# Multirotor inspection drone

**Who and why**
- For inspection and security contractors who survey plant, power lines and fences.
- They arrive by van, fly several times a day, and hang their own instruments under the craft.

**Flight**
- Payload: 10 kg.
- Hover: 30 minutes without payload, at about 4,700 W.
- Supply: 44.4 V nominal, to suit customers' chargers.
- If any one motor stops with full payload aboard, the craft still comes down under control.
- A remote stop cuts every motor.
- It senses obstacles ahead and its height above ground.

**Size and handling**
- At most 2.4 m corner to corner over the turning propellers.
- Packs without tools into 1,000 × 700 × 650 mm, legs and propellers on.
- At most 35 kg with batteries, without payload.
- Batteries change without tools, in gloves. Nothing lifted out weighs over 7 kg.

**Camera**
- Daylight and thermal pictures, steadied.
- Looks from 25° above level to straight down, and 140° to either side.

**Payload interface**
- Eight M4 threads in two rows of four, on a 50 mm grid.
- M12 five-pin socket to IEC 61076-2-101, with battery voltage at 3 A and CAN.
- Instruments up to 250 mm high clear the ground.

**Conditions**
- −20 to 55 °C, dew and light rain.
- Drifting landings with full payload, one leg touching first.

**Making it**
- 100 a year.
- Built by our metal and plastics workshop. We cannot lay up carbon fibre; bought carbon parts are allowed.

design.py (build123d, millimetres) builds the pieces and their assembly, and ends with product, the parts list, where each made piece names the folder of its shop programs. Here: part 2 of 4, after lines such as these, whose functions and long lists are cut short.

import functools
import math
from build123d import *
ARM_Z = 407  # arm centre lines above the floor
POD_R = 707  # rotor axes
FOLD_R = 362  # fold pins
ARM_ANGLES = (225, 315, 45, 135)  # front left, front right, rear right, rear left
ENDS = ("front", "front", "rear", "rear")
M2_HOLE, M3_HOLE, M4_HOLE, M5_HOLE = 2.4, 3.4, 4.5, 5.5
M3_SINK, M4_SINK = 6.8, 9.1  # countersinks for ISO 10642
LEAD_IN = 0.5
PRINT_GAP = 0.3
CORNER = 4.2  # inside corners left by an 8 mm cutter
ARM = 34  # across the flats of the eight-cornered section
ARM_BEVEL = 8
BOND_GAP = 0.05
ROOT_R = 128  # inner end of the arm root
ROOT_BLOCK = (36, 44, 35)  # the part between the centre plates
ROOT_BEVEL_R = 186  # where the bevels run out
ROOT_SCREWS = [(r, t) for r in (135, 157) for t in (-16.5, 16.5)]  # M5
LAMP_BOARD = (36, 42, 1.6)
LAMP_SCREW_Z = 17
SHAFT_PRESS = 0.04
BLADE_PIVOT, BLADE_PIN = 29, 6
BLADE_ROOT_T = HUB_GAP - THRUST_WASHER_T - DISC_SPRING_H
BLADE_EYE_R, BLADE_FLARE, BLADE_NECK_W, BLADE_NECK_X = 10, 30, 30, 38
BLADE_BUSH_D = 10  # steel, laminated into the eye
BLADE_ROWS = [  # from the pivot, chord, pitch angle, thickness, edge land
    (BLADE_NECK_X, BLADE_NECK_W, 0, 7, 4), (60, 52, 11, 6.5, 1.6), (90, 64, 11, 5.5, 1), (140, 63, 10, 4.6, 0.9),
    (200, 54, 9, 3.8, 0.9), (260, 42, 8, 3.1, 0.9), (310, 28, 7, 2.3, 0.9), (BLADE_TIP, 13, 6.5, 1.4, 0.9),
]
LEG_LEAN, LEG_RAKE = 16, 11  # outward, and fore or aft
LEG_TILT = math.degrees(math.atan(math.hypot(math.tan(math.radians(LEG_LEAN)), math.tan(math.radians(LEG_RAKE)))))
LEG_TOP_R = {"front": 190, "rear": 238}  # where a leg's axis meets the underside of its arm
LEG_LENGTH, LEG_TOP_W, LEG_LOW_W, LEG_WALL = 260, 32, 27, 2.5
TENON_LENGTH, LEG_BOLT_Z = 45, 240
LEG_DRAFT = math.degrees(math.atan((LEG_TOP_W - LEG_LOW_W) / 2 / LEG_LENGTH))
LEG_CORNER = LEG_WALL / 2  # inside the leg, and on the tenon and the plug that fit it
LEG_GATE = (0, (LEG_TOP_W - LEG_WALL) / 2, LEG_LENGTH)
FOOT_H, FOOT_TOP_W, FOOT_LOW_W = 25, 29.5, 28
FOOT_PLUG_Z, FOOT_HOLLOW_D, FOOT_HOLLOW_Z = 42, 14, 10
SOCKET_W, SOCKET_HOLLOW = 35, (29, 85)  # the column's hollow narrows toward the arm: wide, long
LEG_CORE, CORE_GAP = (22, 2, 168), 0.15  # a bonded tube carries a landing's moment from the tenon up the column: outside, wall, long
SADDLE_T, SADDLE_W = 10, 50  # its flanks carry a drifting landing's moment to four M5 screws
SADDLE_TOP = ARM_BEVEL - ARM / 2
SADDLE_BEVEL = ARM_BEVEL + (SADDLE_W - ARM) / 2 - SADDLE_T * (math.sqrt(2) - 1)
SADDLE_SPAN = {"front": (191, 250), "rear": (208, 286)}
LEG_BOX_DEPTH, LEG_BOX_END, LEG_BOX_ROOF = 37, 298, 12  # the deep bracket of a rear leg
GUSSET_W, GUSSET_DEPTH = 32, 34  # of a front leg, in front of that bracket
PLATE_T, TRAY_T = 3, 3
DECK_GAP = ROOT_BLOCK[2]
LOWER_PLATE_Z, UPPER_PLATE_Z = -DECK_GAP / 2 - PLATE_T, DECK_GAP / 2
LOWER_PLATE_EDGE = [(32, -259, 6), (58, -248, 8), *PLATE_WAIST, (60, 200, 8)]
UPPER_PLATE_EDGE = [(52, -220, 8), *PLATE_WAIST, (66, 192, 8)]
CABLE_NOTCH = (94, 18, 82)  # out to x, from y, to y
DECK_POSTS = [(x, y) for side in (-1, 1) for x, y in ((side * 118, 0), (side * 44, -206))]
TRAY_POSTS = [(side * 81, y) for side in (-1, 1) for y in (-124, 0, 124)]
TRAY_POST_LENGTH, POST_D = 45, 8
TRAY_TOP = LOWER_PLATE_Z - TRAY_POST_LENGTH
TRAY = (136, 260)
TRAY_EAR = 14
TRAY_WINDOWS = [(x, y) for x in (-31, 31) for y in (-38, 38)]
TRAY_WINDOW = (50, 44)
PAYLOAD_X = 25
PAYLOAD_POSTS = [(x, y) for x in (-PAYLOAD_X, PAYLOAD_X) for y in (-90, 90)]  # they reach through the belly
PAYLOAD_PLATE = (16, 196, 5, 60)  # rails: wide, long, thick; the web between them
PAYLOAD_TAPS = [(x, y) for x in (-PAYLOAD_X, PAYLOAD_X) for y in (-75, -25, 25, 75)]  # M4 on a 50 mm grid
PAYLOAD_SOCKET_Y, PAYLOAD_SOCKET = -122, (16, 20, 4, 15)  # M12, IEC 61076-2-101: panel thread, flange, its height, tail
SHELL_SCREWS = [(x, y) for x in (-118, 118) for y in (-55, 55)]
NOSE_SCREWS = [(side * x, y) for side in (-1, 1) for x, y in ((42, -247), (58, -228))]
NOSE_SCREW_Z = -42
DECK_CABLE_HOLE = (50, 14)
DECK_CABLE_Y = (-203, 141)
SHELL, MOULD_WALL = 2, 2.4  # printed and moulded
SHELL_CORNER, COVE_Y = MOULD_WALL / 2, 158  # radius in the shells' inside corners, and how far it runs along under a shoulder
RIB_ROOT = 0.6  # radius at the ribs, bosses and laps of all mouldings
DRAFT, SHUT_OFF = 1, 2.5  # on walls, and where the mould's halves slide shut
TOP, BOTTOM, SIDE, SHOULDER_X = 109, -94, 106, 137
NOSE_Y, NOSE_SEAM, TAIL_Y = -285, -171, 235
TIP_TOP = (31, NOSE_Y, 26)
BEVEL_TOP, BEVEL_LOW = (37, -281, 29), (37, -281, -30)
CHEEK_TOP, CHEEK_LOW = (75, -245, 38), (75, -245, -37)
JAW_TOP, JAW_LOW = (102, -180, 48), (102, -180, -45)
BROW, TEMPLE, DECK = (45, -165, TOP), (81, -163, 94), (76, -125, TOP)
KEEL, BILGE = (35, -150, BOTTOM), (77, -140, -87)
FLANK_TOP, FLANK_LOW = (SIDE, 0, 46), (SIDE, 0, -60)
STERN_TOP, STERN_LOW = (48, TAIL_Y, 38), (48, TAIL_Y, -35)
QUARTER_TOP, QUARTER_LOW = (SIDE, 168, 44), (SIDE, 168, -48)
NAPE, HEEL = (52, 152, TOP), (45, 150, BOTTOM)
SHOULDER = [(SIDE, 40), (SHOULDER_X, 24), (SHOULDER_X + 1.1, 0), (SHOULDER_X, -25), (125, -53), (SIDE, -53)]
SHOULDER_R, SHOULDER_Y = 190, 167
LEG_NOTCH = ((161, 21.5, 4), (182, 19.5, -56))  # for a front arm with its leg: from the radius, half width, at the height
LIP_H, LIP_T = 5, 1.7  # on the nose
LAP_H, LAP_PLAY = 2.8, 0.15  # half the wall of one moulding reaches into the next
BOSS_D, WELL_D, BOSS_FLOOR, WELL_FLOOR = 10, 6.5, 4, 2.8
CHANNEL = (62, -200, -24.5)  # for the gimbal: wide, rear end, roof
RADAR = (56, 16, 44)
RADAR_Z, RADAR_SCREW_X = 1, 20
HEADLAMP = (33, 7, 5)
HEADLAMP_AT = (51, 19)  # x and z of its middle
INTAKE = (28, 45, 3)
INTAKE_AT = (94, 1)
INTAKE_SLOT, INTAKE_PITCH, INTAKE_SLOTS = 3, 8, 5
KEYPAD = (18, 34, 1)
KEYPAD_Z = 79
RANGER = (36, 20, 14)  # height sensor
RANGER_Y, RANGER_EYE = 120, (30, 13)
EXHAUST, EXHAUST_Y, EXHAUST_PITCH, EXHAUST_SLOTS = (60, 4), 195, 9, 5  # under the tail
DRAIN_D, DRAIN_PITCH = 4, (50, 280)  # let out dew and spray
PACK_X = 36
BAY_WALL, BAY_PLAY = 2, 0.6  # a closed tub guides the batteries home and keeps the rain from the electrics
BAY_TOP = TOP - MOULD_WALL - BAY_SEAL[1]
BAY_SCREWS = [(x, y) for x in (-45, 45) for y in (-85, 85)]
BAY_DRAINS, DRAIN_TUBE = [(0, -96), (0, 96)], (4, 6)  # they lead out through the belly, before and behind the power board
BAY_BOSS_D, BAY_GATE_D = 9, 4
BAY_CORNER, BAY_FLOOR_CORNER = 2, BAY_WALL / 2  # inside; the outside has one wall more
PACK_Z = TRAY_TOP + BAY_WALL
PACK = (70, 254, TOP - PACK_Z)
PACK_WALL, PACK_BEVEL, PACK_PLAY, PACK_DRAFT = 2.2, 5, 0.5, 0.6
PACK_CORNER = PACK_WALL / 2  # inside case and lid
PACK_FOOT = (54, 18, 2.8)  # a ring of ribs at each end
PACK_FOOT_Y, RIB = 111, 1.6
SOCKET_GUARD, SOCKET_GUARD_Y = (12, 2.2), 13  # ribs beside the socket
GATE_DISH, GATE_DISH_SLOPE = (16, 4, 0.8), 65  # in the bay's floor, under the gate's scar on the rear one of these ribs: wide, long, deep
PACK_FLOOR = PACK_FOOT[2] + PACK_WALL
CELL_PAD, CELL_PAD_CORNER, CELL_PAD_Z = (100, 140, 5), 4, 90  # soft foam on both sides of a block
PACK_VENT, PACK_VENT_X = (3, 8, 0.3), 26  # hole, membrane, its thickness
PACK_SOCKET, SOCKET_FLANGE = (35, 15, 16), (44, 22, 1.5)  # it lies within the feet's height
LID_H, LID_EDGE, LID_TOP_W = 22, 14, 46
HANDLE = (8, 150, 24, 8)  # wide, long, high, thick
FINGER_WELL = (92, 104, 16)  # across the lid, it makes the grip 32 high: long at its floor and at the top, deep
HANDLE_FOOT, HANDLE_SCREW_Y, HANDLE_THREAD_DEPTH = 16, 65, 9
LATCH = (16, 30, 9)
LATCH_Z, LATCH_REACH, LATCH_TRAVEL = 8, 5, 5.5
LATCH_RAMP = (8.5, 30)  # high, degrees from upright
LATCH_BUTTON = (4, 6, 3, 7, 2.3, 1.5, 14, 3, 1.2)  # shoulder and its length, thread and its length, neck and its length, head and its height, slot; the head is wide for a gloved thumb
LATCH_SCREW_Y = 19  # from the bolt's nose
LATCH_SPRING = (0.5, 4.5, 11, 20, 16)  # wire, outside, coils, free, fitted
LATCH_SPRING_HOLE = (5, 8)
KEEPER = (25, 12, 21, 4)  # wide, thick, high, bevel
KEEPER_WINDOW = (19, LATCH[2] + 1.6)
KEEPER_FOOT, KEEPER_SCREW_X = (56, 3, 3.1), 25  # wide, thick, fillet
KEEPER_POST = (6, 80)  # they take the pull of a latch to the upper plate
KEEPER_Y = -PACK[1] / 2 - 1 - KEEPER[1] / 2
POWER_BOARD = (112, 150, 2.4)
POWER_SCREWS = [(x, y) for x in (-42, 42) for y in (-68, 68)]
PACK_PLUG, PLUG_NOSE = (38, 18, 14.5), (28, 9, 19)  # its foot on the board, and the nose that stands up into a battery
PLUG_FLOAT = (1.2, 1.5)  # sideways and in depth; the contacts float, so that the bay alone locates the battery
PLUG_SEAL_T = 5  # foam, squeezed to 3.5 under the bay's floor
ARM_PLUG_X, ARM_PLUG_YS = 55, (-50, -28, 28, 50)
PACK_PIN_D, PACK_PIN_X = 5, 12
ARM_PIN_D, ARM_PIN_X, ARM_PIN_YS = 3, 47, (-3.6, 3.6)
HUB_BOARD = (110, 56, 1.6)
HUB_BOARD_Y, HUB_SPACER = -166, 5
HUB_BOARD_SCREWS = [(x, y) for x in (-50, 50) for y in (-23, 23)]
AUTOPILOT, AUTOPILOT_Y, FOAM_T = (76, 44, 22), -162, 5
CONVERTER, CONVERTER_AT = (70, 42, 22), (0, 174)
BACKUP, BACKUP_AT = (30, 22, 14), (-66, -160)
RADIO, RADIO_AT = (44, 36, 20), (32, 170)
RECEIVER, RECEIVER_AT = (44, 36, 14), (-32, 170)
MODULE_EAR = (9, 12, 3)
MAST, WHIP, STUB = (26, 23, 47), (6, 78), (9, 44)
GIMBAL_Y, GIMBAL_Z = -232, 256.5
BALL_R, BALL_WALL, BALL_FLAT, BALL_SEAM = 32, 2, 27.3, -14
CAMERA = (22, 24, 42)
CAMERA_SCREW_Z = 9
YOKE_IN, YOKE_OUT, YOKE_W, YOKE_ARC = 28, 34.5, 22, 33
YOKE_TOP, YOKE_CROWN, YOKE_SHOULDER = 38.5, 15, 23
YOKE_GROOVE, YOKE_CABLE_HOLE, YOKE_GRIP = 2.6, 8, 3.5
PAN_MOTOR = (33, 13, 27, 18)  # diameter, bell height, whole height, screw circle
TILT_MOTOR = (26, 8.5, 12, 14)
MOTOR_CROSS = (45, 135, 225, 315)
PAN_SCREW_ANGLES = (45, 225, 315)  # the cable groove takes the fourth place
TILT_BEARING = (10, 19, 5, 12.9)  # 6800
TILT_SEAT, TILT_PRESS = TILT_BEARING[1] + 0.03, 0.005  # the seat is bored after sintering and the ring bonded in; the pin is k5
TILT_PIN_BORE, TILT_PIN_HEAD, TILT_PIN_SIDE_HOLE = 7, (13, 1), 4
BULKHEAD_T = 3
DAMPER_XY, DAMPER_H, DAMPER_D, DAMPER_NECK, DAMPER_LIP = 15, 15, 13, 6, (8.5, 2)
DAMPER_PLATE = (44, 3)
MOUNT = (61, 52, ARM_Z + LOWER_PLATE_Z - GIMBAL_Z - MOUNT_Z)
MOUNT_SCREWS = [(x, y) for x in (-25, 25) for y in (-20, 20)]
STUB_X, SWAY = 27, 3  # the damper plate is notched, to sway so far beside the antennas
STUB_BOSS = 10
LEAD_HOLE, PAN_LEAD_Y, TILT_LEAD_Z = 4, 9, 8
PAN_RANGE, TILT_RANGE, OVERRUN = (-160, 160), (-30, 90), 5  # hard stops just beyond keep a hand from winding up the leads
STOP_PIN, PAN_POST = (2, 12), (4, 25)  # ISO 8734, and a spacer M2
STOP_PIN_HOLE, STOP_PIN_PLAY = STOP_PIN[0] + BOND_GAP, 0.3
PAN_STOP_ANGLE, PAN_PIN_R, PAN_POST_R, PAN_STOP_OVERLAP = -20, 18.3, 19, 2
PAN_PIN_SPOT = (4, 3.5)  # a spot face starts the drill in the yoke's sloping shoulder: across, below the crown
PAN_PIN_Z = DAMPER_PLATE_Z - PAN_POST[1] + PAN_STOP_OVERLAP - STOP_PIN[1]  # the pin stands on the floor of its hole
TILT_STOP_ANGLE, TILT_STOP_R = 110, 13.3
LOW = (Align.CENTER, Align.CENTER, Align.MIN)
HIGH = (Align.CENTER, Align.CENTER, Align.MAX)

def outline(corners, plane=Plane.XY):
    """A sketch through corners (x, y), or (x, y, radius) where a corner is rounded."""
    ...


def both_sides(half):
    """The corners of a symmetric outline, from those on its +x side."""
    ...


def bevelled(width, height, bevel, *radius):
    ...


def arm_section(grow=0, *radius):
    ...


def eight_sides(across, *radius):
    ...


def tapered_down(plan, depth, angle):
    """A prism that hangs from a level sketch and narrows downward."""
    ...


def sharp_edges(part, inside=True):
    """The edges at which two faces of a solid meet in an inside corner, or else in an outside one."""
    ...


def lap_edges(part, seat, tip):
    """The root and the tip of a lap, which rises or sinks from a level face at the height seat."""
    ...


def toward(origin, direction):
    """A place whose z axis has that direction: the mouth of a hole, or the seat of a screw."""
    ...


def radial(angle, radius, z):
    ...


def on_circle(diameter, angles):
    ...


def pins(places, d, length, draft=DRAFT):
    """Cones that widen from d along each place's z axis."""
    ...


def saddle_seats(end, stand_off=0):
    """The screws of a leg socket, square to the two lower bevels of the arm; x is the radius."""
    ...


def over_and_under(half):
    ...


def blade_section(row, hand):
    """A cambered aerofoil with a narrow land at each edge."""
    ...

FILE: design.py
def blade(hand):
    """One of a matched pair in carbon and epoxy, as sold. It lifts toward +z; hand +1 turns anticlockwise from above."""
    slope, w = math.radians(BLADE_FLARE), BLADE_NECK_W / 2 + 0.5
    heel = -BLADE_EYE_R / math.sin(slope)
    flank = heel + w / math.tan(slope)
    root = outline([(heel, 0, BLADE_EYE_R), (flank, -w, 6), (BLADE_NECK_X + 1, -w), (BLADE_NECK_X + 1, w), (flank, w, 6)])
    with BuildPart() as part:
        loft([blade_section(row, hand) for row in BLADE_ROWS])
        extrude(root, BLADE_ROOT_T / 2, both=True)
        with BuildSketch(Plane.XY.offset(BLADE_ROOT_T / 2 - 0.2), Plane.XY.offset(-BLADE_ROOT_T / 2)):  # the seam round the bush
            Circle(BLADE_BUSH_D / 2 + 0.2)
            Circle(BLADE_BUSH_D / 2, mode=Mode.SUBTRACT)
        extrude(amount=0.2, mode=Mode.SUBTRACT)
        Hole((BLADE_PIN + 0.06) / 2)
    return part.part


def make_blade_ccw():
    return blade(1)


def make_blade_cw():
    return blade(-1)



def leg_level(height):
    """A plane parallel to the floor, in the leg's own coordinates."""
    tilt = math.radians(LEG_TILT)
    return Plane(origin=(0, 0, height / math.cos(tilt)), x_dir=(0, 1, 0), z_dir=(math.sin(tilt), 0, math.cos(tilt)))


def leg_place(end, side):
    """From the leg's own coordinates (sole at the origin, x outward) to those of its arm; side is the way the leg leans out of the arm's plane."""
    lean, rake = math.tan(math.radians(LEG_LEAN)), math.tan(math.radians(LEG_RAKE))
    spread = Vector(lean + rake, side * (lean - rake), 0) / math.sqrt(2)
    up = (Vector(0, 0, 1) - spread).normalized()
    sole = Vector(LEG_TOP_R[end], 0, -ARM_Z) + spread * (ARM_Z - ARM / 2)
    return Plane(origin=sole, x_dir=spread - up * spread.dot(up), z_dir=up).location


def leg_width(z):
    return LEG_LOW_W + (LEG_TOP_W - LEG_LOW_W) * z / LEG_LENGTH


def leg_taper(low, high, inset=0):
    """A length of the leg's eight-sided taper, or of what lies within it, whose corners are rounded."""
    with BuildPart() as taper:
        add(tapered_down(outline(eight_sides(leg_width(high) - 2 * inset), Plane.XY.offset(high)), high - low, LEG_DRAFT))
        if inset:
            fillet(taper.edges().filter_by_position(Axis.Z, low + 1, high - 1), LEG_CORNER)
    return taper.part


def make_leg():
    with BuildPart() as leg:
        add(leg_taper(0, LEG_LENGTH))
        add(leg_taper(0, LEG_LENGTH, LEG_WALL), mode=Mode.SUBTRACT)
        split(bisect_by=leg_level(FOOT_H), keep=Keep.TOP)
        with Locations(toward((0, 0, LEG_BOLT_Z), (1, 0, 0))):
            Hole(M4_HOLE / 2, SOCKET_W)
    return leg.part


def make_foot():
    with BuildPart() as foot:
        loft([outline(eight_sides(FOOT_LOW_W), Plane.XY.offset(-10)), outline(eight_sides(FOOT_TOP_W), Plane.XY.offset(FOOT_H + 10))])
        split(bisect_by=leg_level(0), keep=Keep.TOP)
        split(bisect_by=leg_level(FOOT_H), keep=Keep.BOTTOM)
        extrude(outline(eight_sides(leg_width(FOOT_H) - 2 * LEG_WALL - 0.2, LEG_CORNER), Plane.XY.offset(FOOT_PLUG_Z)), FOOT_HOLLOW_Z - FOOT_PLUG_Z)
        with Locations((0, 0, FOOT_HOLLOW_Z)):
            Cylinder(FOOT_HOLLOW_D / 2, FOOT_PLUG_Z, align=LOW, mode=Mode.SUBTRACT)
    return foot.part


def leg_column(end, side, across):
    with BuildPart() as column:
        extrude(outline(eight_sides(across), Plane(leg_place(end, side)).offset(LEG_LENGTH)), ARM_Z / 2)
    return column.part


def leg_socket(end, side):
    """Drawn in its arm's coordinates, with a saddle on the arm's lower bevels."""
    (start, stop), place = SADDLE_SPAN[end], leg_place(end, side)
    with BuildPart() as socket:
        add(leg_column(end, side, SOCKET_W))
        split(bisect_by=Plane.XY.offset(-ARM / 2), keep=Keep.BOTTOM)
        extrude(outline(bevelled(SADDLE_W, ARM + 2 * SADDLE_T, SADDLE_BEVEL), Plane.YZ.offset(start)), stop - start)
        if end == "rear":
            with BuildSketch(Plane.XY.offset(-ARM / 2)):
                with Locations(((LEG_TOP_R[end] + LEG_BOX_END) / 2 - ARM / 4, 0)):
                    SlotOverall(LEG_BOX_END - LEG_TOP_R[end] + ARM / 2, ARM)
            extrude(amount=-LEG_BOX_DEPTH)
            with Locations((LEG_BOX_END - ARM / 2 - 2, 0, -ARM / 2 - LEG_BOX_ROOF)):
                Cylinder(ARM / 2 - 6, LEG_BOX_DEPTH, align=HIGH, mode=Mode.SUBTRACT)
        else:
            under, heel = -ARM / 2, LEG_TOP_R[end] + ARM / 2
            extrude(outline([(start, under), (stop, under), (stop, under - SADDLE_T), (heel, under - GUSSET_DEPTH)], Plane.XZ), GUSSET_W / 2, both=True)
        split(bisect_by=Plane.XY.offset(SADDLE_TOP), keep=Keep.BOTTOM)
        extrude(outline(arm_section(), Plane.YZ), POD_R, mode=Mode.SUBTRACT)
        add(place * leg_taper(LEG_LENGTH - TENON_LENGTH, LEG_LENGTH, LEG_WALL + PRINT_GAP / 2))
        with Locations(place * Pos(0, 0, LEG_LENGTH - TENON_LENGTH)):
            Cylinder(LEG_CORE[0] / 2 + CORE_GAP, LEG_CORE[2], align=LOW, mode=Mode.SUBTRACT)
        with Locations(place * Pos(0, 0, LEG_LENGTH + 10)):
            Cone(SOCKET_HOLLOW[0] / 2, LEG_CORE[0] / 2, SOCKET_HOLLOW[1], align=LOW, mode=Mode.SUBTRACT)
        with Locations(place * toward((0, 0, LEG_BOLT_Z), (1, 0, 0))):
            Hole(M4_HOLE / 2, SOCKET_W)
        with Locations(place * Pos(LEG_GATE)):  # clears the scar of the leg's gate
            Cylinder(3.4 / 2, 1, align=LOW, mode=Mode.SUBTRACT)
        with Locations(*saddle_seats(end, SADDLE_T)):
            Cylinder(M5_HOLE / 2, 2 * SADDLE_T, align=HIGH, mode=Mode.SUBTRACT)
            Cylinder(10.2 / 2, ARM, align=LOW, mode=Mode.SUBTRACT)
    return socket.part


def make_leg_core():
    outside, wall, length = LEG_CORE
    with BuildPart() as core:
        Cylinder(outside / 2, length, align=LOW)
        Hole(outside / 2 - wall)
        with Locations(toward((0, 0, LEG_BOLT_Z - LEG_LENGTH + TENON_LENGTH), (1, 0, 0))):
            Hole(M4_HOLE / 2, outside)
    return core.part


def make_front_left_leg_socket():
    return leg_socket("front", -1)


def make_front_right_leg_socket():
    return leg_socket("front", 1)


def make_rear_right_leg_socket():
    return leg_socket("rear", -1)


def make_rear_left_leg_socket():
    return leg_socket("rear", 1)


# Centre frame

def pack_opening(play):
    """The outline of both batteries together; a tooth between their bevels guides them."""
    x, y, bevel = PACK_X + PACK[0] / 2 + play, PACK[1] / 2 + play, PACK_BEVEL + play * (2 - math.sqrt(2))
    inner = PACK_X - PACK[0] / 2 - play
    half = [(inner + 1, bevel - y - 1), (inner + bevel, -y), (x - bevel, -y), (x, bevel - y)]
    return both_sides([*half, *((a, -b) for a, b in reversed(half))])


def pack_taper(z):
    return (TOP - z) * math.tan(math.radians(PACK_DRAFT))


def bay_plan(wall=0):
    """The inside of the battery bay at its rim; a ridge at each end runs between the batteries' bevels."""
    grow = BAY_PLAY + wall - pack_taper(BAY_TOP)
    x, y, bevel = PACK_X + PACK[0] / 2 + grow, PACK[1] / 2 + grow, PACK_BEVEL + grow * (2 - math.sqrt(2))
    ridge = PACK_X - PACK[0] / 2 - grow + bevel
    half = over_and_under([(0, ridge - y), (ridge, -y), (x - bevel, -y), (x, bevel - y)])
    return outline(both_sides(half), Plane.XY.offset(BAY_TOP))


def bay_form(wall=0):
    """The room in the bay, with its corners rounded; with a wall, the bay's outside."""
    with BuildPart() as form:
        add(tapered_down(bay_plan(wall), BAY_TOP - PACK_Z + wall, PACK_DRAFT))
        fillet(sharp_edges(form.part), BAY_CORNER + BAY_WALL - wall)
        fillet(sharp_edges(form.part, inside=False).filter_by_position(Axis.Z, 0, TOP / 2), BAY_CORNER + wall)
        fillet(form.faces().sort_by(Axis.Z)[0].edges(), BAY_FLOOR_CORNER + wall)
    return form.part


def module_screws(size, at):
    return [(at[0] + side * (size[0] + MODULE_EAR[0]) / 2, at[1]) for side in (-1, 1)]


ROOT_HOLES = [tuple((Rot(0, 0, a) * Pos(r, t)).position)[:2] for a in ARM_ANGLES for r, t in ROOT_SCREWS]
KEEPER_SCREWS = [(side * PACK_X + x, KEEPER_Y) for side in (-1, 1) for x in (-KEEPER_SCREW_X, KEEPER_SCREW_X)]
UPPER_PLATE_TAPS = [*SHELL_SCREWS, *module_screws(RADIO, RADIO_AT), *module_screws(RECEIVER, RECEIVER_AT), *((x, y + HUB_BOARD_Y) for x, y in HUB_BOARD_SCREWS)]
LOWER_PLATE_TAPS = [*SHELL_SCREWS, *NOSE_SCREWS, *module_screws(CONVERTER, CONVERTER_AT), *module_screws(BACKUP, BACKUP_AT), *((x, y + GIMBAL_Y) for x, y in MOUNT_SCREWS)]


def centre_plate(z, edge, posts, taps, slots):
    """Its opening follows the taper of the battery bay."""
    grow = BAY_PLAY + BAY_WALL + PRINT_GAP - pack_taper(z + PLATE_T)
    with BuildPart() as plate:
        extrude(outline(both_sides(edge)), PLATE_T)
        extrude(outline(bevelled(2 * (PACK_X + grow) + PACK[0], PACK[1] + 2 * grow, PACK_BEVEL)), PLATE_T, mode=Mode.SUBTRACT)
        with BuildSketch():
            with GridLocations(2 * PACK[0], CABLE_NOTCH[1] + CABLE_NOTCH[2], 2, 2):
                RectangleRounded(2 * (CABLE_NOTCH[0] - PACK[0]), CABLE_NOTCH[2] - CABLE_NOTCH[1], 8)
            with Locations(*[(0, y) for y in slots]):
                SlotOverall(*DECK_CABLE_HOLE)
            for places, d in ((ROOT_HOLES, M5_HOLE), (posts, M4_HOLE), (taps, 3)):
                with Locations(*places):
                    Circle(d / 2)
        extrude(amount=PLATE_T, mode=Mode.SUBTRACT)
    return plate.part


def make_upper_plate():
    with BuildPart() as plate:
        add(centre_plate(UPPER_PLATE_Z, UPPER_PLATE_EDGE, DECK_POSTS, UPPER_PLATE_TAPS, DECK_CABLE_Y))
        with Locations(*KEEPER_SCREWS):
            Hole(M3_HOLE / 2)
    return plate.part


def make_lower_plate():
    return centre_plate(LOWER_PLATE_Z, LOWER_PLATE_EDGE, DECK_POSTS + TRAY_POSTS, LOWER_PLATE_TAPS, (GIMBAL_Y, DECK_CABLE_Y[1]))


def make_battery_tray():
    with BuildPart() as tray:
        with BuildSketch() as flat:
            Rectangle(*TRAY)
            with Locations(*[(0, y) for x, y in TRAY_POSTS if x > 0]):
                SlotCenterToCenter(2 * TRAY_POSTS[-1][0], TRAY_EAR)
            fillet(flat.vertices().filter_by(lambda v: abs(abs(v.X) - TRAY[0] / 2) < 0.01), 4)
            with Locations(*TRAY_WINDOWS):
                RectangleRounded(*TRAY_WINDOW, 6, mode=Mode.SUBTRACT)
            with GridLocations(2 * PACK_X, 0, 2, 1):
                RectangleRounded(PACK_PLUG[0] + 2, PACK_PLUG[1] + 2, 2, mode=Mode.SUBTRACT)
            for places, d in ((TRAY_POSTS, M4_HOLE), (POWER_SCREWS + BAY_SCREWS, 3), ([*BAY_DRAINS, (0, 0)], BAY_BOSS_D + 2)):  # the middle hole clears the bay's gate
                with Locations(*places):
                    Circle(d / 2, mode=Mode.SUBTRACT)
        extrude(amount=TRAY_T)
        with Locations(*[(x, y, TRAY_T) for x, y in PAYLOAD_POSTS]):
            CounterSinkHole(M4_HOLE / 2, M4_SINK / 2, TRAY_T, 90)
    return tray.part


def bay_body():
    """The bay as one solid, with its bosses for the drains and the stub of its gate."""
    with BuildPart() as body:
        add(bay_form(BAY_WALL))
        for places, d in ((BAY_DRAINS, BAY_BOSS_D), ([(0, 0)], BAY_GATE_D)):
            add(pins([Pos(x, y, TRAY_TOP - TRAY_T) for x, y in places], d, TRAY_T))
        fillet(sharp_edges(body.part), RIB_ROOT)
    return body.part


def make_battery_bay():
    with BuildPart() as bay:
        add(bay_body())
        add(bay_form(), mode=Mode.SUBTRACT)
        with BuildSketch(Plane.XY.offset(PACK_Z - GATE_DISH[2])):
            with Locations(*[(side * PACK_X, SOCKET_GUARD_Y) for side in (-1, 1)]):
                SlotOverall(*GATE_DISH[:2])
        extrude(amount=GATE_DISH[2], taper=-GATE_DISH_SLOPE, mode=Mode.SUBTRACT)
        with Locations(*[(x, y, PACK_Z) for x, y in BAY_DRAINS]):
            Hole(DRAIN_TUBE[1] / 2 + BOND_GAP, BAY_WALL + TRAY_T)
        with BuildSketch(Plane.XY.offset(TRAY_TOP)):
            with GridLocations(2 * PACK_X, 0, 2, 1):
                RectangleRounded(PLUG_NOSE[0] + 2 * PLUG_FLOAT[0], PLUG_NOSE[1] + 2 * PLUG_FLOAT[0], 2)
            with Locations(*BAY_SCREWS):
                Circle(M3_HOLE / 2)
        extrude(amount=BAY_WALL, mode=Mode.SUBTRACT)
    return bay.part


def make_plug_seal():
    with BuildPart() as seal:
        with BuildSketch():
            RectangleRounded(*PACK_PLUG[:2], 2)
            Rectangle(*PLUG_NOSE[:2], mode=Mode.SUBTRACT)
        extrude(amount=PLUG_SEAL_T)
    return seal.part


def make_payload_plate():
    wide, long, thick, web = PAYLOAD_PLATE
    with BuildPart() as plate:
        with BuildSketch() as flat:
            Rectangle(2 * PAYLOAD_X, web)
            with GridLocations(2 * PAYLOAD_X, 0, 2, 1):
                SlotOverall(long, wide, rotation=90)
            fillet(flat.vertices().filter_by(lambda v: abs(abs(v.Y) - web / 2) < 0.01), 8)
            for places, d in ((PAYLOAD_POSTS, M4_HOLE), (PAYLOAD_TAPS, 4)):
                with Locations(*places):
                    Circle(d / 2, mode=Mode.SUBTRACT)
        extrude(amount=thick)
    return plate.part


def circuit_board(size, screws, hole):
    with BuildPart() as board:
        with BuildSketch():
            RectangleRounded(*size[:2], 4)
            with Locations(*screws):
                Circle(hole / 2, mode=Mode.SUBTRACT)
        extrude(amount=size[2])
    return board.part


def make_power_board():
    with BuildPart() as board:
        add(circuit_board(POWER_BOARD, POWER_SCREWS, 3.2))
        with GridLocations(2 * PACK_X, 0, 2, 1):
            with GridLocations(2 * PACK_PIN_X, 0, 2, 1):
                Hole(PACK_PIN_D / 2)
        with Locations(*[(side * ARM_PIN_X, y + pole) for side in (-1, 1) for y in ARM_PLUG_YS for pole in ARM_PIN_YS]):
            Hole(ARM_PIN_D / 2)
    return board.part


def make_signal_hub():
    return circuit_board(HUB_BOARD, HUB_BOARD_SCREWS, 3.2)


def make_lamp_board():
    return circuit_board(LAMP_BOARD, [(0, -LAMP_SCREW_Z), (0, LAMP_SCREW_Z)], 2.7)


def make_autopilot_pad():
    with BuildPart() as pad:
        with BuildSketch():
            RectangleRounded(*AUTOPILOT[:2], 4)
            RectangleRounded(AUTOPILOT[0] - 24, AUTOPILOT[1] - 24, 4, mode=Mode.SUBTRACT)
        extrude(amount=FOAM_T)
    return pad.part


# Fuselage. Top and belly are moulded; the nose, with its many undercuts, is sintered

def facet(a, b, c):
    """The plane through three corners, facing outward. "x" or "y" in place of the third lets it run along that axis."""
    a, b = Vector(a), Vector(b)
    normal = (b - a).cross({"x": Vector(1, 0, 0), "y": Vector(0, 1, 0), "z": Vector(0, 0, 1)}[c] if isinstance(c, str) else Vector(c) - a).normalized()
    return Plane(origin=a, z_dir=normal if normal.dot(a) > 0 else -normal)


def drafted(corner, angle, draft):
    """An upright facet through a corner, facing that angle, as two that lean in from the parting at z = 0."""
    return [Plane(Pos(corner[0], corner[1], 0) * Rot(0, 0, angle) * Rot(0, 90 - up * draft, 0)) for up in (1, -1)]


QUARTER_ANGLE = math.degrees(math.atan2(QUARTER_TOP[0] - STERN_TOP[0], STERN_TOP[1] - QUARTER_TOP[1]))
HOOD, NOSE_CHEEK, NOSE_JAW = facet(TIP_TOP, BROW, "x"), facet(BEVEL_TOP, CHEEK_TOP, "z"), facet(CHEEK_TOP, JAW_TOP, "z")
HULL_FACETS = [
    facet(TIP_TOP, BEVEL_TOP, "z"), NOSE_CHEEK, NOSE_JAW,
    HOOD, facet(BEVEL_TOP, BROW, CHEEK_TOP), facet(CHEEK_TOP, TEMPLE, JAW_TOP), facet(BROW, TEMPLE, DECK), facet(DECK, FLANK_TOP, "y"),
    facet(BEVEL_LOW, KEEL, "x"), facet(BEVEL_LOW, KEEL, CHEEK_LOW), facet(CHEEK_LOW, BILGE, JAW_LOW), facet(KEEL, BILGE, "y"), facet(BILGE, FLANK_LOW, "y"),
    *drafted(FLANK_TOP, 0, DRAFT), *drafted(QUARTER_TOP, QUARTER_ANGLE, DRAFT), *drafted(STERN_TOP, 90, DRAFT),
    facet(STERN_TOP, NAPE, "x"), facet(STERN_TOP, NAPE, QUARTER_TOP), facet(STERN_LOW, HEEL, "x"), facet(STERN_LOW, HEEL, QUARTER_LOW),
]
SHOULDER_FACETS = [facet((a[0], 0, a[1]), (b[0], 0, b[1]), "y") for a, b in zip(SHOULDER, SHOULDER[1:])] + [plane for a in (-45, 45) for plane in drafted(on_circle(2 * SHOULDER_R, [a])[0], a, SHUT_OFF)]

HULL_BLOCKS = [((0, NOSE_Y, BOTTOM), (2 * SIDE, 2 * TAIL_Y, TOP), HULL_FACETS), ((PACK[0], -SHOULDER_Y, BOTTOM), (2 * SIDE, SHOULDER_Y, TOP / 2), SHOULDER_FACETS)]


def faceted(low, high, facets, wall):
    """The +x half of a block, cut back to each facet and then by wall."""
    with BuildPart() as half:
        with Locations((low[0], low[1] + wall, low[2] + wall)):
            Box(high[0] - low[0] - wall, high[1] - low[1] - 2 * wall, high[2] - low[2] - 2 * wall, align=Align.MIN)
        for plane in facets:
            split(bisect_by=plane.offset(-wall), keep=Keep.BOTTOM)
    return half.part


@functools.cache
def hull(wall=0):
    """The fuselage as one solid; with a wall, the room inside it."""
    with BuildPart() as body:
        for block in HULL_BLOCKS:
            add(faceted(*block, wall))
        mirror(about=Plane.YZ)
    return body.part


@functools.cache
def shell_skin(up):
    """The fuselage above (up = 1) or below the parting, with a radius where the shoulders leave the flanks."""
    with BuildPart() as skin:
        add(hull())
        split(bisect_by=Plane.XY, keep=Keep.TOP if up > 0 else Keep.BOTTOM)
        roots = sharp_edges(skin.part).filter_by(lambda edge: edge.length > ARM_BEVEL)
        fillet(roots if up > 0 else roots - roots.filter_by(Axis.Y), SHELL_CORNER)
        if up < 0:
            x, _, z = roots.filter_by(Axis.Y).sort_by(Axis.X)[-1].center()
            reach = 2 * SHELL_CORNER
            cove = [(x, z, SHELL_CORNER), (x + reach, z), (x, z + reach), (x - reach, z), (x - reach * math.tan(math.radians(DRAFT)), z - reach)]
            for side in (-1, 1):
                extrude(outline([(side * c[0], *c[1:]) for c in cove], Plane.XZ), COVE_Y, both=True)
    return skin.part


@functools.cache
def shell_room(up):
    """The room inside the top or the belly shell, with all its corners rounded."""
    with BuildPart() as room:
        for low, high, facets in HULL_BLOCKS:
            with BuildPart():
                add(faceted(low, high, [plane for plane in facets if up * plane.z_dir.Z > -0.001], MOULD_WALL + SHELL_CORNER))
                offset(amount=SHELL_CORNER, kind=Kind.ARC)
        split(bisect_by=Plane.YZ, keep=Keep.TOP)
        mirror(about=Plane.YZ)
    return room.part


def slab(y0=2 * NOSE_Y, y1=2 * TAIL_Y, z0=2 * BOTTOM, z1=2 * TOP):
    with BuildPart() as block:
        with Locations((0, (y0 + y1) / 2, (z0 + z1) / 2)):
            Box(4 * SIDE, y1 - y0, z1 - z0)
    return block.part


def on_facet(plane, x, z, side=1):
    """The place on a facet of the nose that is seen at x, z from the front; its x axis is level."""
    normal = plane.z_dir
    y = plane.origin.Y - (normal.X * (x - plane.origin.X) + normal.Z * (z - plane.origin.Z)) / normal.Y
    normal = Vector(side * normal.X, normal.Y, normal.Z)
    return Plane(origin=(side * x, y, z), x_dir=Vector(0, 0, 1).cross(normal), z_dir=normal).location


HEADLAMP_PLACES = [on_facet(NOSE_CHEEK, *HEADLAMP_AT, side) * Rot(0, 0, side * 5) for side in (-1, 1)]
KEYPAD_PLACE = on_facet(HOOD, 0, KEYPAD_Z)
KEEPER_POST_TOP = UPPER_PLATE_Z + PLATE_T + KEEPER_POST[1]


def behind_seam(z0=2 * BOTTOM, z1=2 * TOP, lean=SHUT_OFF):
    """All that lies behind the nose's seam. It leans forward from the parting, so that top and belly come off past the nose."""
    seam = [(NOSE_SEAM + (TOP - abs(z)) * math.tan(math.radians(lean)), z) for z in sorted({z0, 0, z1})]
    with BuildPart() as block:
        extrude(outline([*seam, (2 * TAIL_Y, z1), (2 * TAIL_Y, z0)], Plane.YZ), 2 * SIDE, both=True)
    return block.part


def shell_seats(up, floor=0):
    return [toward((x, y, up * (DECK_GAP / 2 + PLATE_T + floor)), (0, 0, up)) for x, y in SHELL_SCREWS]


def screw_wells(up):
    return pins(shell_seats(up, WELL_FLOOR), WELL_D, TOP / 2)


def arm_opening(up, with_leg):
    """In an arm's coordinates; it narrows away from the parting."""
    half = ARM / 2 + PRINT_GAP
    with BuildPart() as opening:
        if with_leg:
            loft([outline(over_and_under([(r, w - ARM_BEVEL), (r + ARM_BEVEL, w), (FOLD_R, w)]), Plane.XY.offset(z)) for r, w, z in LEG_NOTCH])
        else:
            flat = half - ARM_BEVEL
            extrude(outline(both_sides([(half + 1, -up * half), (half, up * flat), (flat, up * half)]), Plane.YZ.offset(ROOT_R + ROOT_BLOCK[0])), FOLD_R / 2, dir=(1, 0, 0))
            extrude(outline(both_sides([(half + 1.3, -up * half), (half, up * half)]), Plane.YZ.offset(ROOT_R + ROOT_BLOCK[0])), ROOT_BEVEL_R - ROOT_R - ROOT_BLOCK[0], dir=(1, 0, 0))
    return opening.part

def half_shell(up):
    """The top (up = 1) or the belly shell, with its lap, its screw bosses and its openings for the arms."""
    lap_start, lap_h = (NOSE_SEAM - LIP_H, LAP_H + LAP_PLAY) if up > 0 else (NOSE_SEAM + 2 * LIP_H, LAP_H)
    lap = section(hull((MOULD_WALL - up * LAP_PLAY) / 2) & slab(y0=lap_start), Plane.XY)
    with BuildPart() as shell:
        add(shell_skin(up))
        extrude(lap, lap_h, dir=(0, 0, 1), mode=Mode.SUBTRACT if up > 0 else Mode.ADD)
        fillet(lap_edges(shell.part, 0, lap_h), RIB_ROOT)
        add(shell_room(up), mode=Mode.SUBTRACT)
        add(behind_seam(), mode=Mode.INTERSECT)
        add(pins(shell_seats(up), BOSS_D, TOP / 2) & hull(MOULD_WALL / 2))
        fillet(sharp_edges(shell.part).filter_by(lambda edge: abs(abs(edge.center().Y) - SHELL_SCREWS[-1][1]) < BOSS_D), RIB_ROOT)
        add(screw_wells(up), mode=Mode.SUBTRACT)
        with Locations(*shell_seats(up)):
            Hole(M3_HOLE / 2, WELL_FLOOR)
        for angle, end in zip(ARM_ANGLES, ENDS):
            add(Rot(0, 0, angle) * arm_opening(up, up < 0 and end == "front"), mode=Mode.SUBTRACT)
    return shell.part


def make_top_shell():
    with BuildPart() as shell:
        add(half_shell(1))
        extrude(outline(pack_opening(PACK_PLAY), Plane.XY.offset(TOP)), -2 * MOULD_WALL, mode=Mode.SUBTRACT)
        add(pins([Pos(x, y, KEEPER_POST_TOP) for x, y in KEEPER_SCREWS], KEEPER_POST[0] + LEAD_IN, TOP - KEEPER_POST_TOP))
        with Locations(*[(x, y, TOP) for x, y in KEEPER_SCREWS]):
            Hole(M3_HOLE / 2, TOP - KEEPER_POST_TOP)
    return shell.part


def make_belly_shell():
    with BuildPart() as shell:
        add(half_shell(-1))
        for places, d in ((PAYLOAD_POSTS, POST_D + 1), (BAY_DRAINS, DRAIN_TUBE[1] + 2), ([(0, PAYLOAD_SOCKET_Y)], PAYLOAD_SOCKET[0] + 0.2)):
            with Locations(*[(x, y, BOTTOM) for x, y in places]):
                Hole(d / 2, MOULD_WALL)
        with BuildSketch(Plane.XY.offset(BOTTOM + MOULD_WALL)):
            with Locations((0, RANGER_Y)):
                RectangleRounded(RANGER[0] + PRINT_GAP + 2 * RIB, RANGER[1] + PRINT_GAP + 2 * RIB, RIB)
                RectangleRounded(RANGER[0] + PRINT_GAP, RANGER[1] + PRINT_GAP, PRINT_GAP, mode=Mode.SUBTRACT)
        extrude(amount=LAP_H)
        floor = shell.faces().filter_by(Plane.XY).filter_by_position(Axis.Z, BOTTOM + 1, BOTTOM + MOULD_WALL + 1).sort_by(SortBy.AREA)[-1]
        fillet(floor.inner_wires().sort_by(SortBy.LENGTH)[-1].edges(), RIB_ROOT)
        with BuildSketch(Plane.XY.offset(BOTTOM)):
            with Locations((0, RANGER_Y)):
                SlotOverall(RANGER_EYE[0] + 1, RANGER_EYE[1] + 1)
            with Locations((0, EXHAUST_Y)):
                with GridLocations(0, EXHAUST_PITCH, 1, EXHAUST_SLOTS):
                    Rectangle(*EXHAUST)
            with GridLocations(*DRAIN_PITCH, 2, 2):
                Circle(DRAIN_D / 2)
        extrude(amount=-BOTTOM * 0.7, mode=Mode.SUBTRACT)
    return shell.part


def make_nose_shell():
    wide, channel_end, roof = CHANNEL
    intakes = [on_facet(NOSE_JAW, *INTAKE_AT, side) for side in (-1, 1)]
    lip_room = hull(MOULD_WALL + PRINT_GAP + LIP_T)
    lip = extrude(section(hull(MOULD_WALL + PRINT_GAP) - lip_room, Plane.XZ.offset(-NOSE_SEAM)), 2 * LIP_H, dir=(0, 1, 0))
    with BuildPart() as fittings:
        with Locations((0, channel_end + SHELL, roof + SHELL)):
            Box(wide + 2 * SHELL, -NOSE_Y, TOP, align=(Align.CENTER, Align.MAX, Align.MAX))
        with Locations((0, NOSE_Y, RADAR_Z)):
            Box(RADAR[0] + 2 * SHELL + 1, 2 * (RADAR[1] + BOSS_FLOOR), RADAR[2] + 2 * SHELL + 1)
        with Locations(*[(x, y, LOWER_PLATE_Z) for x, y in NOSE_SCREWS]):
            Cylinder(BOSS_D / 2, TOP, align=HIGH)
        with Locations(*HEADLAMP_PLACES):
            Box(HEADLAMP[0] + 2 * SHELL, HEADLAMP[1] + 2 * SHELL, HEADLAMP[2] + SHELL, align=HIGH)
        with Locations(*intakes):
            Box(INTAKE[0] + 2 * SHELL, INTAKE[1] + 2 * SHELL, INTAKE[2] + SHELL, align=HIGH)
        with Locations(KEYPAD_PLACE):
            Box(KEYPAD[0] + 2 * SHELL, KEYPAD[1] + 2 * SHELL, KEYPAD[2] + SHELL + LEAD_IN, align=HIGH)
        add(hull(SHELL / 2), mode=Mode.INTERSECT)
    with BuildPart() as shell:
        add(hull() - hull(SHELL) - behind_seam())
        add((hull(SHELL / 2) - lip_room) & slab(NOSE_SEAM - LIP_H, NOSE_SEAM))
        add(lip)
        add(fittings.part)
        with Locations((0, channel_end, roof)):
            Box(wide, -NOSE_Y, TOP, align=(Align.CENTER, Align.MAX, Align.MAX), mode=Mode.SUBTRACT)
        with Locations((0, GIMBAL_Y, roof)):
            Box(wide, MOUNT[1] + 1, 4 * SHELL, mode=Mode.SUBTRACT)
        with Locations((0, NOSE_Y, RADAR_Z)):
            Box(RADAR[0] + 2 * PRINT_GAP, 2 * RADAR[1], RADAR[2] + 2 * PRINT_GAP, mode=Mode.SUBTRACT)
        with Locations(toward((0, NOSE_Y + RADAR[1], RADAR_Z), (0, 1, 0))):
            Hole(14 / 2, BOSS_FLOOR + 1)
        with Locations(*[toward((x, NOSE_Y + RADAR[1], RADAR_Z), (0, 1, 0)) for x in (-RADAR_SCREW_X, RADAR_SCREW_X)]):
            Hole(M3_HOLE / 2, BOSS_FLOOR + 1)
        with Locations(*[(x, y, NOSE_SCREW_Z) for x, y in NOSE_SCREWS]):
            Cylinder(WELL_D / 2, TOP, align=HIGH, mode=Mode.SUBTRACT)
            Cylinder(M3_HOLE / 2, LOWER_PLATE_Z - NOSE_SCREW_Z, align=LOW, mode=Mode.SUBTRACT)
        with Locations(*HEADLAMP_PLACES):
            Box(HEADLAMP[0] + PRINT_GAP, HEADLAMP[1] + PRINT_GAP, 2 * HEADLAMP[2], mode=Mode.SUBTRACT)
            Hole(5 / 2, HEADLAMP[2] + 2 * SHELL)
        with Locations(*intakes):
            Box(INTAKE[0], INTAKE[1], 2 * INTAKE[2], mode=Mode.SUBTRACT)
            with GridLocations(0, INTAKE_PITCH, 1, INTAKE_SLOTS):
                Box(INTAKE[0] - 2 * SHELL, INTAKE_SLOT, 4 * INTAKE[2], mode=Mode.SUBTRACT)
        with Locations(KEYPAD_PLACE):
            Box(KEYPAD[0] + 1, KEYPAD[1] + 1, 2 * (KEYPAD[2] + LEAD_IN), mode=Mode.SUBTRACT)
            Hole(6 / 2, 3 * SHELL)
    return shell.part


# Batteries

LATCH_NOSE_Y = -PACK[1] / 2 - LATCH_REACH
LATCH_SPRING_Y = LATCH_NOSE_Y + LATCH[1] - LATCH_SPRING_HOLE[1]
LATCH_SEAT_Y = LATCH_SPRING_Y + LATCH_SPRING[4]


def pack_plan(inset, z=0, *radius):
    return outline(bevelled(PACK[0] - 2 * inset, PACK[1] - 2 * inset, PACK_BEVEL - inset * (2 - math.sqrt(2)), *radius), Plane.XY.offset(z))


def case_body(wall=0):
    """The case as one solid; with a wall, the room inside it, whose upright corners are rounded too."""
    with BuildPart() as body:
        add(tapered_down(pack_plan(wall, PACK[2]), PACK[2] - PACK_FOOT[2] - wall, PACK_DRAFT))
        floor, *_, rim = body.edges().group_by(Axis.Z)
        fillet(body.edges() - rim if wall else floor, PACK_CORNER + PACK_WALL - wall)
    return body.part


def make_battery_case():
    wide, long, high = PACK_FOOT
    with BuildPart() as case:
        add(case_body())
        extrude(pack_plan(PACK_WALL / 2, PACK[2], PACK_CORNER), -LAP_H - LAP_PLAY, mode=Mode.SUBTRACT)
        fillet(lap_edges(case.part, PACK[2], PACK[2] - LAP_H - LAP_PLAY), RIB_ROOT)
        add(case_body(PACK_WALL), mode=Mode.SUBTRACT)
        with BuildSketch():
            with GridLocations(0, 2 * PACK_FOOT_Y, 1, 2):
                RectangleRounded(wide, long, 2 * RIB)
                RectangleRounded(wide - 2 * RIB, long - 2 * RIB, RIB, mode=Mode.SUBTRACT)
            with GridLocations(0, 2 * SOCKET_GUARD_Y, 1, 2):
                Rectangle(*SOCKET_GUARD)
        extrude(amount=high)
        fillet(sharp_edges(case.part).filter_by_position(Axis.Z, 0, PACK_FLOOR - 1), RIB_ROOT)
        with BuildSketch():
            RectangleRounded(PACK_SOCKET[0] + PRINT_GAP, PACK_SOCKET[1] + PRINT_GAP, PRINT_GAP)
        extrude(amount=PACK_FLOOR, mode=Mode.SUBTRACT)
        with Locations((PACK_VENT_X, 0, PACK_FLOOR)):
            Hole(PACK_VENT[0] / 2, PACK_WALL)
    return case.part


def make_cell_pad():
    with BuildPart() as pad:
        with BuildSketch():
            RectangleRounded(*CELL_PAD[:2], CELL_PAD_CORNER)
        extrude(amount=CELL_PAD[2])
    return pad.part


def lid_body(wall=0):
    floor, top, deep = FINGER_WELL
    with BuildSketch(Plane.YZ) as well:
        add(outline(both_sides([(floor / 2, LID_H - deep, 6), (top - floor / 2, LID_H + deep)])))
        if wall:
            offset(amount=wall)
    with BuildPart() as body:
        extrude(pack_plan(wall), LID_H - wall, taper=DRAFT)
        for side in (-1, 1):
            split(bisect_by=facet((side * PACK[0] / 2, 0, LID_EDGE), (side * LID_TOP_W / 2, 0, LID_H), "y").offset(-wall), keep=Keep.BOTTOM)
        extrude(well.sketch, PACK[0], both=True, mode=Mode.SUBTRACT)
    return body.part


def latch_tunnel(length):
    """The bolt's guide, from the spring's seat forward, with a pip that centres the spring."""
    with BuildPart() as tunnel:
        with BuildSketch(Plane.XZ.offset(-LATCH_SEAT_Y)):
            with Locations((0, LATCH_Z + LATCH[2] / 2)):
                RectangleRounded(LATCH[0] + PRINT_GAP, LATCH[2] + PRINT_GAP, PRINT_GAP)
        extrude(amount=length, taper=-PACK_DRAFT)
        with Locations(toward((0, LATCH_SEAT_Y, LATCH_Z + LATCH[2] / 2), (0, -1, 0))):
            Cylinder(LATCH_SPRING[1] / 2 - LATCH_SPRING[0] - 0.2, 2.5, align=LOW, mode=Mode.SUBTRACT)
    return tunnel.part


def thumb_rest():
    """A recess over the tunnel, with the slot for the button."""
    front = PACK_WALL + 1 - PACK[1] / 2
    with BuildPart() as recess:
        with BuildSketch(Plane.XY.offset(LID_H)):
            with Locations((0, (front + LATCH_SEAT_Y) / 2)):
                RectangleRounded(LATCH[0] + 1, LATCH_SEAT_Y - front, 1.5 * PACK_CORNER)
        extrude(amount=-PACK_WALL)
        fillet(recess.faces().sort_by(Axis.Z)[0].edges(), PACK_CORNER)
        with BuildSketch(Plane.XY.offset(LID_H)):
            with Locations((0, LATCH_NOSE_Y + LATCH_SCREW_Y + LATCH_TRAVEL / 2)):
                RectangleRounded(LATCH_BUTTON[0] + 2 * PRINT_GAP, LATCH_TRAVEL + LATCH_BUTTON[0], 1.9)
        extrude(amount=LATCH_Z + LATCH[2] - LID_H)
    return recess.part


def make_battery_lid():
    front, back = PACK_WALL / 2 - PACK[1] / 2, LATCH_SEAT_Y + PACK_WALL
    with BuildPart() as inside:
        with BuildSketch(Plane.XY.offset(LATCH_Z - PACK_WALL - PRINT_GAP)):
            with Locations((0, (front + back) / 2)):
                Rectangle(LATCH[0] + 2 * PACK_WALL + 1, back - front)
        extrude(amount=LID_H, taper=-DRAFT)
        with BuildSketch(Plane.XY.offset(LID_H - 10)):  # ribs beside the handle's screws
            with Locations(*[(0, side * HANDLE_SCREW_Y + y) for side in (-1, 1) for y in (-7, 7)]):
                Rectangle(PACK[0], RIB - 0.3)
        extrude(amount=10, taper=-DRAFT)
        add(lid_body(PACK_WALL / 2), mode=Mode.INTERSECT)
    with BuildPart() as room:
        add(lid_body(PACK_WALL))
        fillet(sharp_edges(room.part, inside=False).filter_by_position(Axis.Z, 1, LID_H), PACK_CORNER)
        extrude(room.faces().sort_by(Axis.Z)[0], LAP_H)
        add(inside.part, mode=Mode.SUBTRACT)
        fillet(sharp_edges(room.part, inside=False).filter_by_position(Axis.Z, 1, LID_H), RIB_ROOT)
    with BuildPart() as lid:
        add(lid_body())
        extrude(pack_plan(PACK_WALL / 2 + BOND_GAP, 0, PACK_CORNER), -LAP_H)
        fillet(lap_edges(lid.part, 0, -LAP_H), RIB_ROOT)
        add(room.part, mode=Mode.SUBTRACT)
        add([latch_tunnel(PACK[1] / 4), thumb_rest()], mode=Mode.SUBTRACT)
        with GridLocations(0, 2 * HANDLE_SCREW_Y, 1, 2):
            Hole(M4_HOLE / 2)
    return lid.part


def make_battery_handle():
    wide, long, high, thick = HANDLE
    with BuildPart() as handle:
        extrude(outline(both_sides([(long / 2, 0), (long / 2 - 14, high, 6)])), wide)
        extrude(outline(both_sides([(long / 2 - HANDLE_FOOT, 0), (long / 2 - HANDLE_FOOT - 8, high - thick, 5)])), wide, mode=Mode.SUBTRACT)
        with Locations(*[toward((side * HANDLE_SCREW_Y, 0, wide / 2), (0, -1, 0)) for side in (-1, 1)]):
            Hole(4 / 2, HANDLE_THREAD_DEPTH)
            Hole(3.3 / 2, HANDLE_THREAD_DEPTH + 1.2)
    return handle.part


def make_latch_bolt():
    """Its nose lies at y = 0; the ramp under it rides over the keeper as the battery goes down."""
    (wide, long, thick), (ramp, angle) = LATCH, LATCH_RAMP
    with BuildPart() as bolt:
        extrude(outline([(0, thick), (0, ramp), (ramp * math.tan(math.radians(angle)), 0), (long, 0), (long, thick)], Plane.YZ), wide / 2, both=True)
        with Locations((0, LATCH_SCREW_Y, thick)):
            Hole(3 / 2)
        with Locations(toward((0, long, thick / 2), (0, 1, 0))):
            Hole(LATCH_SPRING_HOLE[0] / 2, LATCH_SPRING_HOLE[1])
    return bolt.part


def make_latch_button():
    """Turned; the shoulder's end lies on z = 0, and a screwdriver's slot crosses the head."""
    d, length, thread, thread_length, neck, neck_length, head, head_h, slot = LATCH_BUTTON
    top = length + head_h
    with BuildPart() as button:
        revolve(outline([(0, -thread_length), (thread / 2 - LEAD_IN, -thread_length), (thread / 2, LEAD_IN - thread_length), (thread / 2, -neck_length), (neck / 2, -neck_length), (neck / 2, 0),
                         (d / 2, 0), (d / 2, length), (head / 2, length), (head / 2, top - LEAD_IN), (head / 2 - LEAD_IN, top), (0, top)], Plane.XZ), Axis.Z)
        with Locations((0, 0, top)):
            Box(2 * head, slot, head_h / 2, align=HIGH, mode=Mode.SUBTRACT)
    return button.part


def make_latch_spring():
    wire, outside, _, _, fitted = LATCH_SPRING
    with BuildPart() as spring:
        Cylinder(outside / 2, fitted, align=LOW)
        Hole(outside / 2 - wire)
    return spring.part


def make_latch_keeper():
    (wide, thick, high, bevel), (foot, foot_t, blend) = KEEPER, KEEPER_FOOT
    half = [(foot / 2, 0), (foot / 2, foot_t), (wide / 2, foot_t, blend), (wide / 2, high - bevel / 2), (wide / 2 - bevel, high)]
    with BuildPart() as keeper:
        extrude(outline(both_sides(half), Plane.XZ), thick / 2, both=True)
        with BuildSketch(Plane.XZ):
            with Locations((0, LATCH_Z + LATCH[2] / 2)):
                RectangleRounded(*KEEPER_WINDOW, 1.6)
        extrude(amount=thick, both=True, mode=Mode.SUBTRACT)
        chamfer(keeper.faces().sort_by(Axis.Z)[-1].edges().sort_by(Axis.Y)[-1], LEAD_IN)  # where the bolt's ramp rides
        with GridLocations(2 * KEEPER_SCREW_X, 0, 2, 1):
            Hole(M3_HOLE / 2)
    return keeper.part


# Gimbal

PAN_SCREWS = on_circle(PAN_MOTOR[3], PAN_SCREW_ANGLES)
PAN_BASE_SCREWS = on_circle(PAN_MOTOR[3], MOTOR_CROSS)
TILT_SCREWS = on_circle(TILT_MOTOR[3], MOTOR_CROSS)
DAMPERS = [(x, y) for x in (-DAMPER_XY, DAMPER_XY) for y in (-DAMPER_XY, DAMPER_XY)]
YOKE_MID = (YOKE_IN + YOKE_OUT) / 2
YOKE_CABLE_WAY = [(0, (YOKE_TOP + YOKE_ARC) / 2), (-13, (YOKE_TOP + YOKE_ARC) / 2, 10), (-YOKE_MID, YOKE_SHOULDER - 2, 10), (-YOKE_MID, 0)]
TILT_BEARING_X = -BALL_FLAT + TILT_BEARING[2]  # its inner face
PAN_PIN_AT, PAN_POST_AT, TILT_STOP_AT = (on_circle(2 * r, [a])[0] for r, a in ((PAN_PIN_R, PAN_STOP_ANGLE), (PAN_POST_R, PAN_STOP_ANGLE + 180), (TILT_STOP_R, TILT_STOP_ANGLE)))


def make_gimbal_mount():
    wide, long, high = MOUNT
    with BuildPart() as mount:
        extrude(outline(bevelled(wide, long, 2)), high)
        with Locations((0, 0, DAMPER_PLATE[1])):
            Box(wide - 2 * SHELL, long - 2 * SHELL, high, align=LOW, mode=Mode.SUBTRACT)
        with Locations(*MOUNT_SCREWS):
            Box(BOSS_D - 1, BOSS_D, high, align=LOW)
            Cylinder(WELL_D / 2, high - BOSS_FLOOR, align=LOW, mode=Mode.SUBTRACT)
            Hole(M3_HOLE / 2)
        with GridLocations(2 * STUB_X, 0, 2, 1):
            Box(STUB[0] + 1, STUB[0] + 3, STUB_BOSS, align=LOW)
            Hole(4.2 / 2, STUB_BOSS)
        with Locations(*DAMPERS):
            Hole(DAMPER_NECK / 2, DAMPER_PLATE[1])
        Hole(YOKE_CABLE_HOLE / 2)
        with Locations((0, PAN_LEAD_Y)):
            Hole(LEAD_HOLE / 2)
    return mount.part


def make_damper_plate():
    across, thick = DAMPER_PLATE
    with BuildPart() as plate:
        with BuildSketch():
            RectangleRounded(across, across, across / 2 - DAMPER_XY)
            Circle(YOKE_CABLE_HOLE / 2, mode=Mode.SUBTRACT)
            for places, d in ((DAMPERS, DAMPER_NECK), ([*PAN_BASE_SCREWS, PAN_POST_AT], M2_HOLE), ([(0, PAN_LEAD_Y)], LEAD_HOLE), ([(-STUB_X, 0), (STUB_X, 0)], STUB[0] + 2 * SWAY)):
                with Locations(*places):
                    Circle(d / 2, mode=Mode.SUBTRACT)
        extrude(amount=thick)
    return plate.part


def yoke_fork():
    knee = math.sqrt(YOKE_ARC**2 - YOKE_IN**2)
    with BuildSketch(Plane.XZ) as fork:
        add(outline(both_sides([(YOKE_OUT, -YOKE_W / 2), (YOKE_OUT, YOKE_SHOULDER, 3), (YOKE_CROWN, YOKE_TOP)])))
        with BuildSketch(mode=Mode.SUBTRACT) as throat:
            Circle(YOKE_ARC)
            Rectangle(2 * YOKE_IN, 4 * YOKE_ARC, mode=Mode.INTERSECT)
            fillet(throat.vertices().filter_by(lambda v: abs(v.Y - knee) < 0.01), CORNER)
    return fork.sketch


def yoke_groove():
    """The cable's way in the rear face."""
    with BuildSketch(Plane.XZ.offset(YOKE_GROOVE / 2)) as groove:
        with BuildLine():
            FilletPolyline(*[c[:2] for c in YOKE_CABLE_WAY], radius=YOKE_CABLE_WAY[1][2])
            offset(amount=YOKE_GROOVE / 2, side=Side.BOTH)
        make_face()
    return groove.sketch


def make_gimbal_yoke():
    with BuildPart() as yoke:
        extrude(yoke_fork(), YOKE_W / 2, both=True)
        with BuildSketch(Plane.YZ):
            with Locations((0, YOKE_TOP)):
                SlotCenterToCenter(2 * YOKE_TOP, YOKE_W, rotation=90)
        extrude(amount=YOKE_OUT, both=True, mode=Mode.INTERSECT)
        extrude(yoke_groove(), YOKE_W, dir=(0, 1, 0), mode=Mode.SUBTRACT)
        with Locations((0, 0, YOKE_TOP)):
            Hole(YOKE_CABLE_HOLE / 2, YOKE_TOP)
        with Locations(*[(x, y, YOKE_TOP - YOKE_GRIP) for x, y in PAN_SCREWS]):
            Cylinder(M2_HOLE / 2, YOKE_GRIP, align=LOW, mode=Mode.SUBTRACT)
            Cylinder(4.3 / 2, YOKE_GRIP + 2, align=HIGH, mode=Mode.SUBTRACT)
        with Locations(*[toward((YOKE_OUT, y, z), (1, 0, 0)) for y, z in TILT_SCREWS]):
            CounterBoreHole(M2_HOLE / 2, 4.3 / 2, YOKE_OUT - YOKE_IN - YOKE_GRIP, YOKE_W)
        with Locations(toward((-YOKE_OUT, 0, 0), (-1, 0, 0))):
            CounterSinkHole(TILT_BEARING[0] / 2, TILT_BEARING[0] / 2 + LEAD_IN, YOKE_W, 90)
        with Locations(toward((-YOKE_OUT, *TILT_STOP_AT), (-1, 0, 0))):
            Hole(STOP_PIN_HOLE / 2, YOKE_W / 1.5)
        with Locations((*PAN_PIN_AT, YOKE_TOP)):
            CounterBoreHole(STOP_PIN_HOLE / 2, PAN_PIN_SPOT[0] / 2, PAN_PIN_SPOT[1], YOKE_TOP - PAN_PIN_Z)
    return yoke.part


def tilt_pin_profile():
    """From under the head at z = 0 to the end that carries the bearing."""
    r, (head, head_h), arm, end = TILT_BEARING[0] / 2, TILT_PIN_HEAD, YOKE_OUT - YOKE_IN, YOKE_OUT + TILT_BEARING_X
    return [(head / 2 - LEAD_IN, -head_h), (head / 2, LEAD_IN - head_h), (head / 2, 0), (r + SHAFT_PRESS / 2, 0), (r + SHAFT_PRESS / 2, arm - LEAD_IN), (r + TILT_PRESS / 2, arm), (r + TILT_PRESS / 2, end - LEAD_IN), (r - LEAD_IN, end)]


def make_tilt_pin():
    profile = tilt_pin_profile()
    with BuildPart() as pin:
        revolve(outline([(0, profile[0][1]), *profile, (0, profile[-1][1])], Plane.XZ), Axis.Z)
        with Locations((0, 0, profile[-1][1])):
            Hole(TILT_PIN_BORE / 2, profile[-1][1] - 1)
        with Locations(radial(0, 0, YOKE_OUT - YOKE_MID)):
            Cylinder(TILT_PIN_SIDE_HOLE / 2, YOKE_W, align=LOW, mode=Mode.SUBTRACT)
    return pin.part


def ball(wall=0):
    with BuildPart() as solid:
        Sphere(BALL_R - wall, rotation=(0, 90, 0))
        Box(2 * (BALL_FLAT - wall), 4 * BALL_R, 4 * BALL_R, mode=Mode.INTERSECT)
    return solid.part


def tilt_stop_track(wall=0):
    """The arc in the ball's side in which the yoke's stop pin runs; with a wall, its backing."""
    low, high = TILT_RANGE[0] - OVERRUN, TILT_RANGE[1] + OVERRUN
    with BuildPart() as track:
        with BuildSketch(Plane.YZ.offset(-YOKE_OUT)):
            with BuildLine(mode=Mode.PRIVATE) as arc:
                CenterArc((0, 0), TILT_STOP_R, TILT_STOP_ANGLE - high, high - low)
            SlotArc(arc.wire(), STOP_PIN[0] + 2 * (STOP_PIN_PLAY + wall))
        extrude(amount=STOP_PIN[1] + STOP_PIN_PLAY + wall)
    return track.part


def make_camera_shell():
    motor_face = YOKE_IN - TILT_MOTOR[2]
    with BuildPart() as inside:
        with Locations(toward((motor_face - BULKHEAD_T, 0, 0), (1, 0, 0))):
            Cylinder(TILT_MOTOR[0] / 2 + SHELL, BALL_R, align=LOW)
        with Locations(toward((TILT_BEARING_X + 1.5, 0, 0), (-1, 0, 0))):
            Cylinder(TILT_BEARING[1] / 2 + 3, BALL_R, align=LOW)
        with Locations(*[toward((0, CAMERA[1] / 2, z * CAMERA_SCREW_Z), (0, 1, 0)) for z in (-1, 1)]):
            Cylinder(8 / 2, BALL_R, align=LOW)
        add(tilt_stop_track(1.5))
        add(ball(BALL_WALL / 2), mode=Mode.INTERSECT)
    with BuildPart() as shell:
        add(ball() - ball(BALL_WALL))
        add(inside.part)
        add(tilt_stop_track(), mode=Mode.SUBTRACT)
        split(bisect_by=Plane.XZ.offset(-BALL_SEAM + SHELL), keep=Keep.BOTTOM)
        with Locations(toward((motor_face, 0, 0), (1, 0, 0))):
            Cylinder(TILT_MOTOR[0] / 2 + LEAD_IN, BALL_R, align=LOW, mode=Mode.SUBTRACT)
        with Locations(toward((motor_face, 0, TILT_LEAD_Z), (1, 0, 0))):
            Hole(LEAD_HOLE / 2, BULKHEAD_T)
        with Locations(*[toward((motor_face, y, z), (1, 0, 0)) for y, z in TILT_SCREWS]):
            Hole(M2_HOLE / 2, BULKHEAD_T)
        with Locations(toward((-BALL_FLAT, 0, 0), (-1, 0, 0))):
            CounterBoreHole(TILT_BEARING[1] / 2 - 1, TILT_SEAT / 2, TILT_BEARING[2], 2 * TILT_BEARING[2])
        with Locations(*[toward((0, CAMERA[1] / 2 + BULKHEAD_T, z * CAMERA_SCREW_Z), (0, 1, 0)) for z in (-1, 1)]):
            Cylinder(4.5 / 2, BALL_R, align=LOW, mode=Mode.SUBTRACT)
            Hole(M2_HOLE / 2, BULKHEAD_T)
    return shell.part
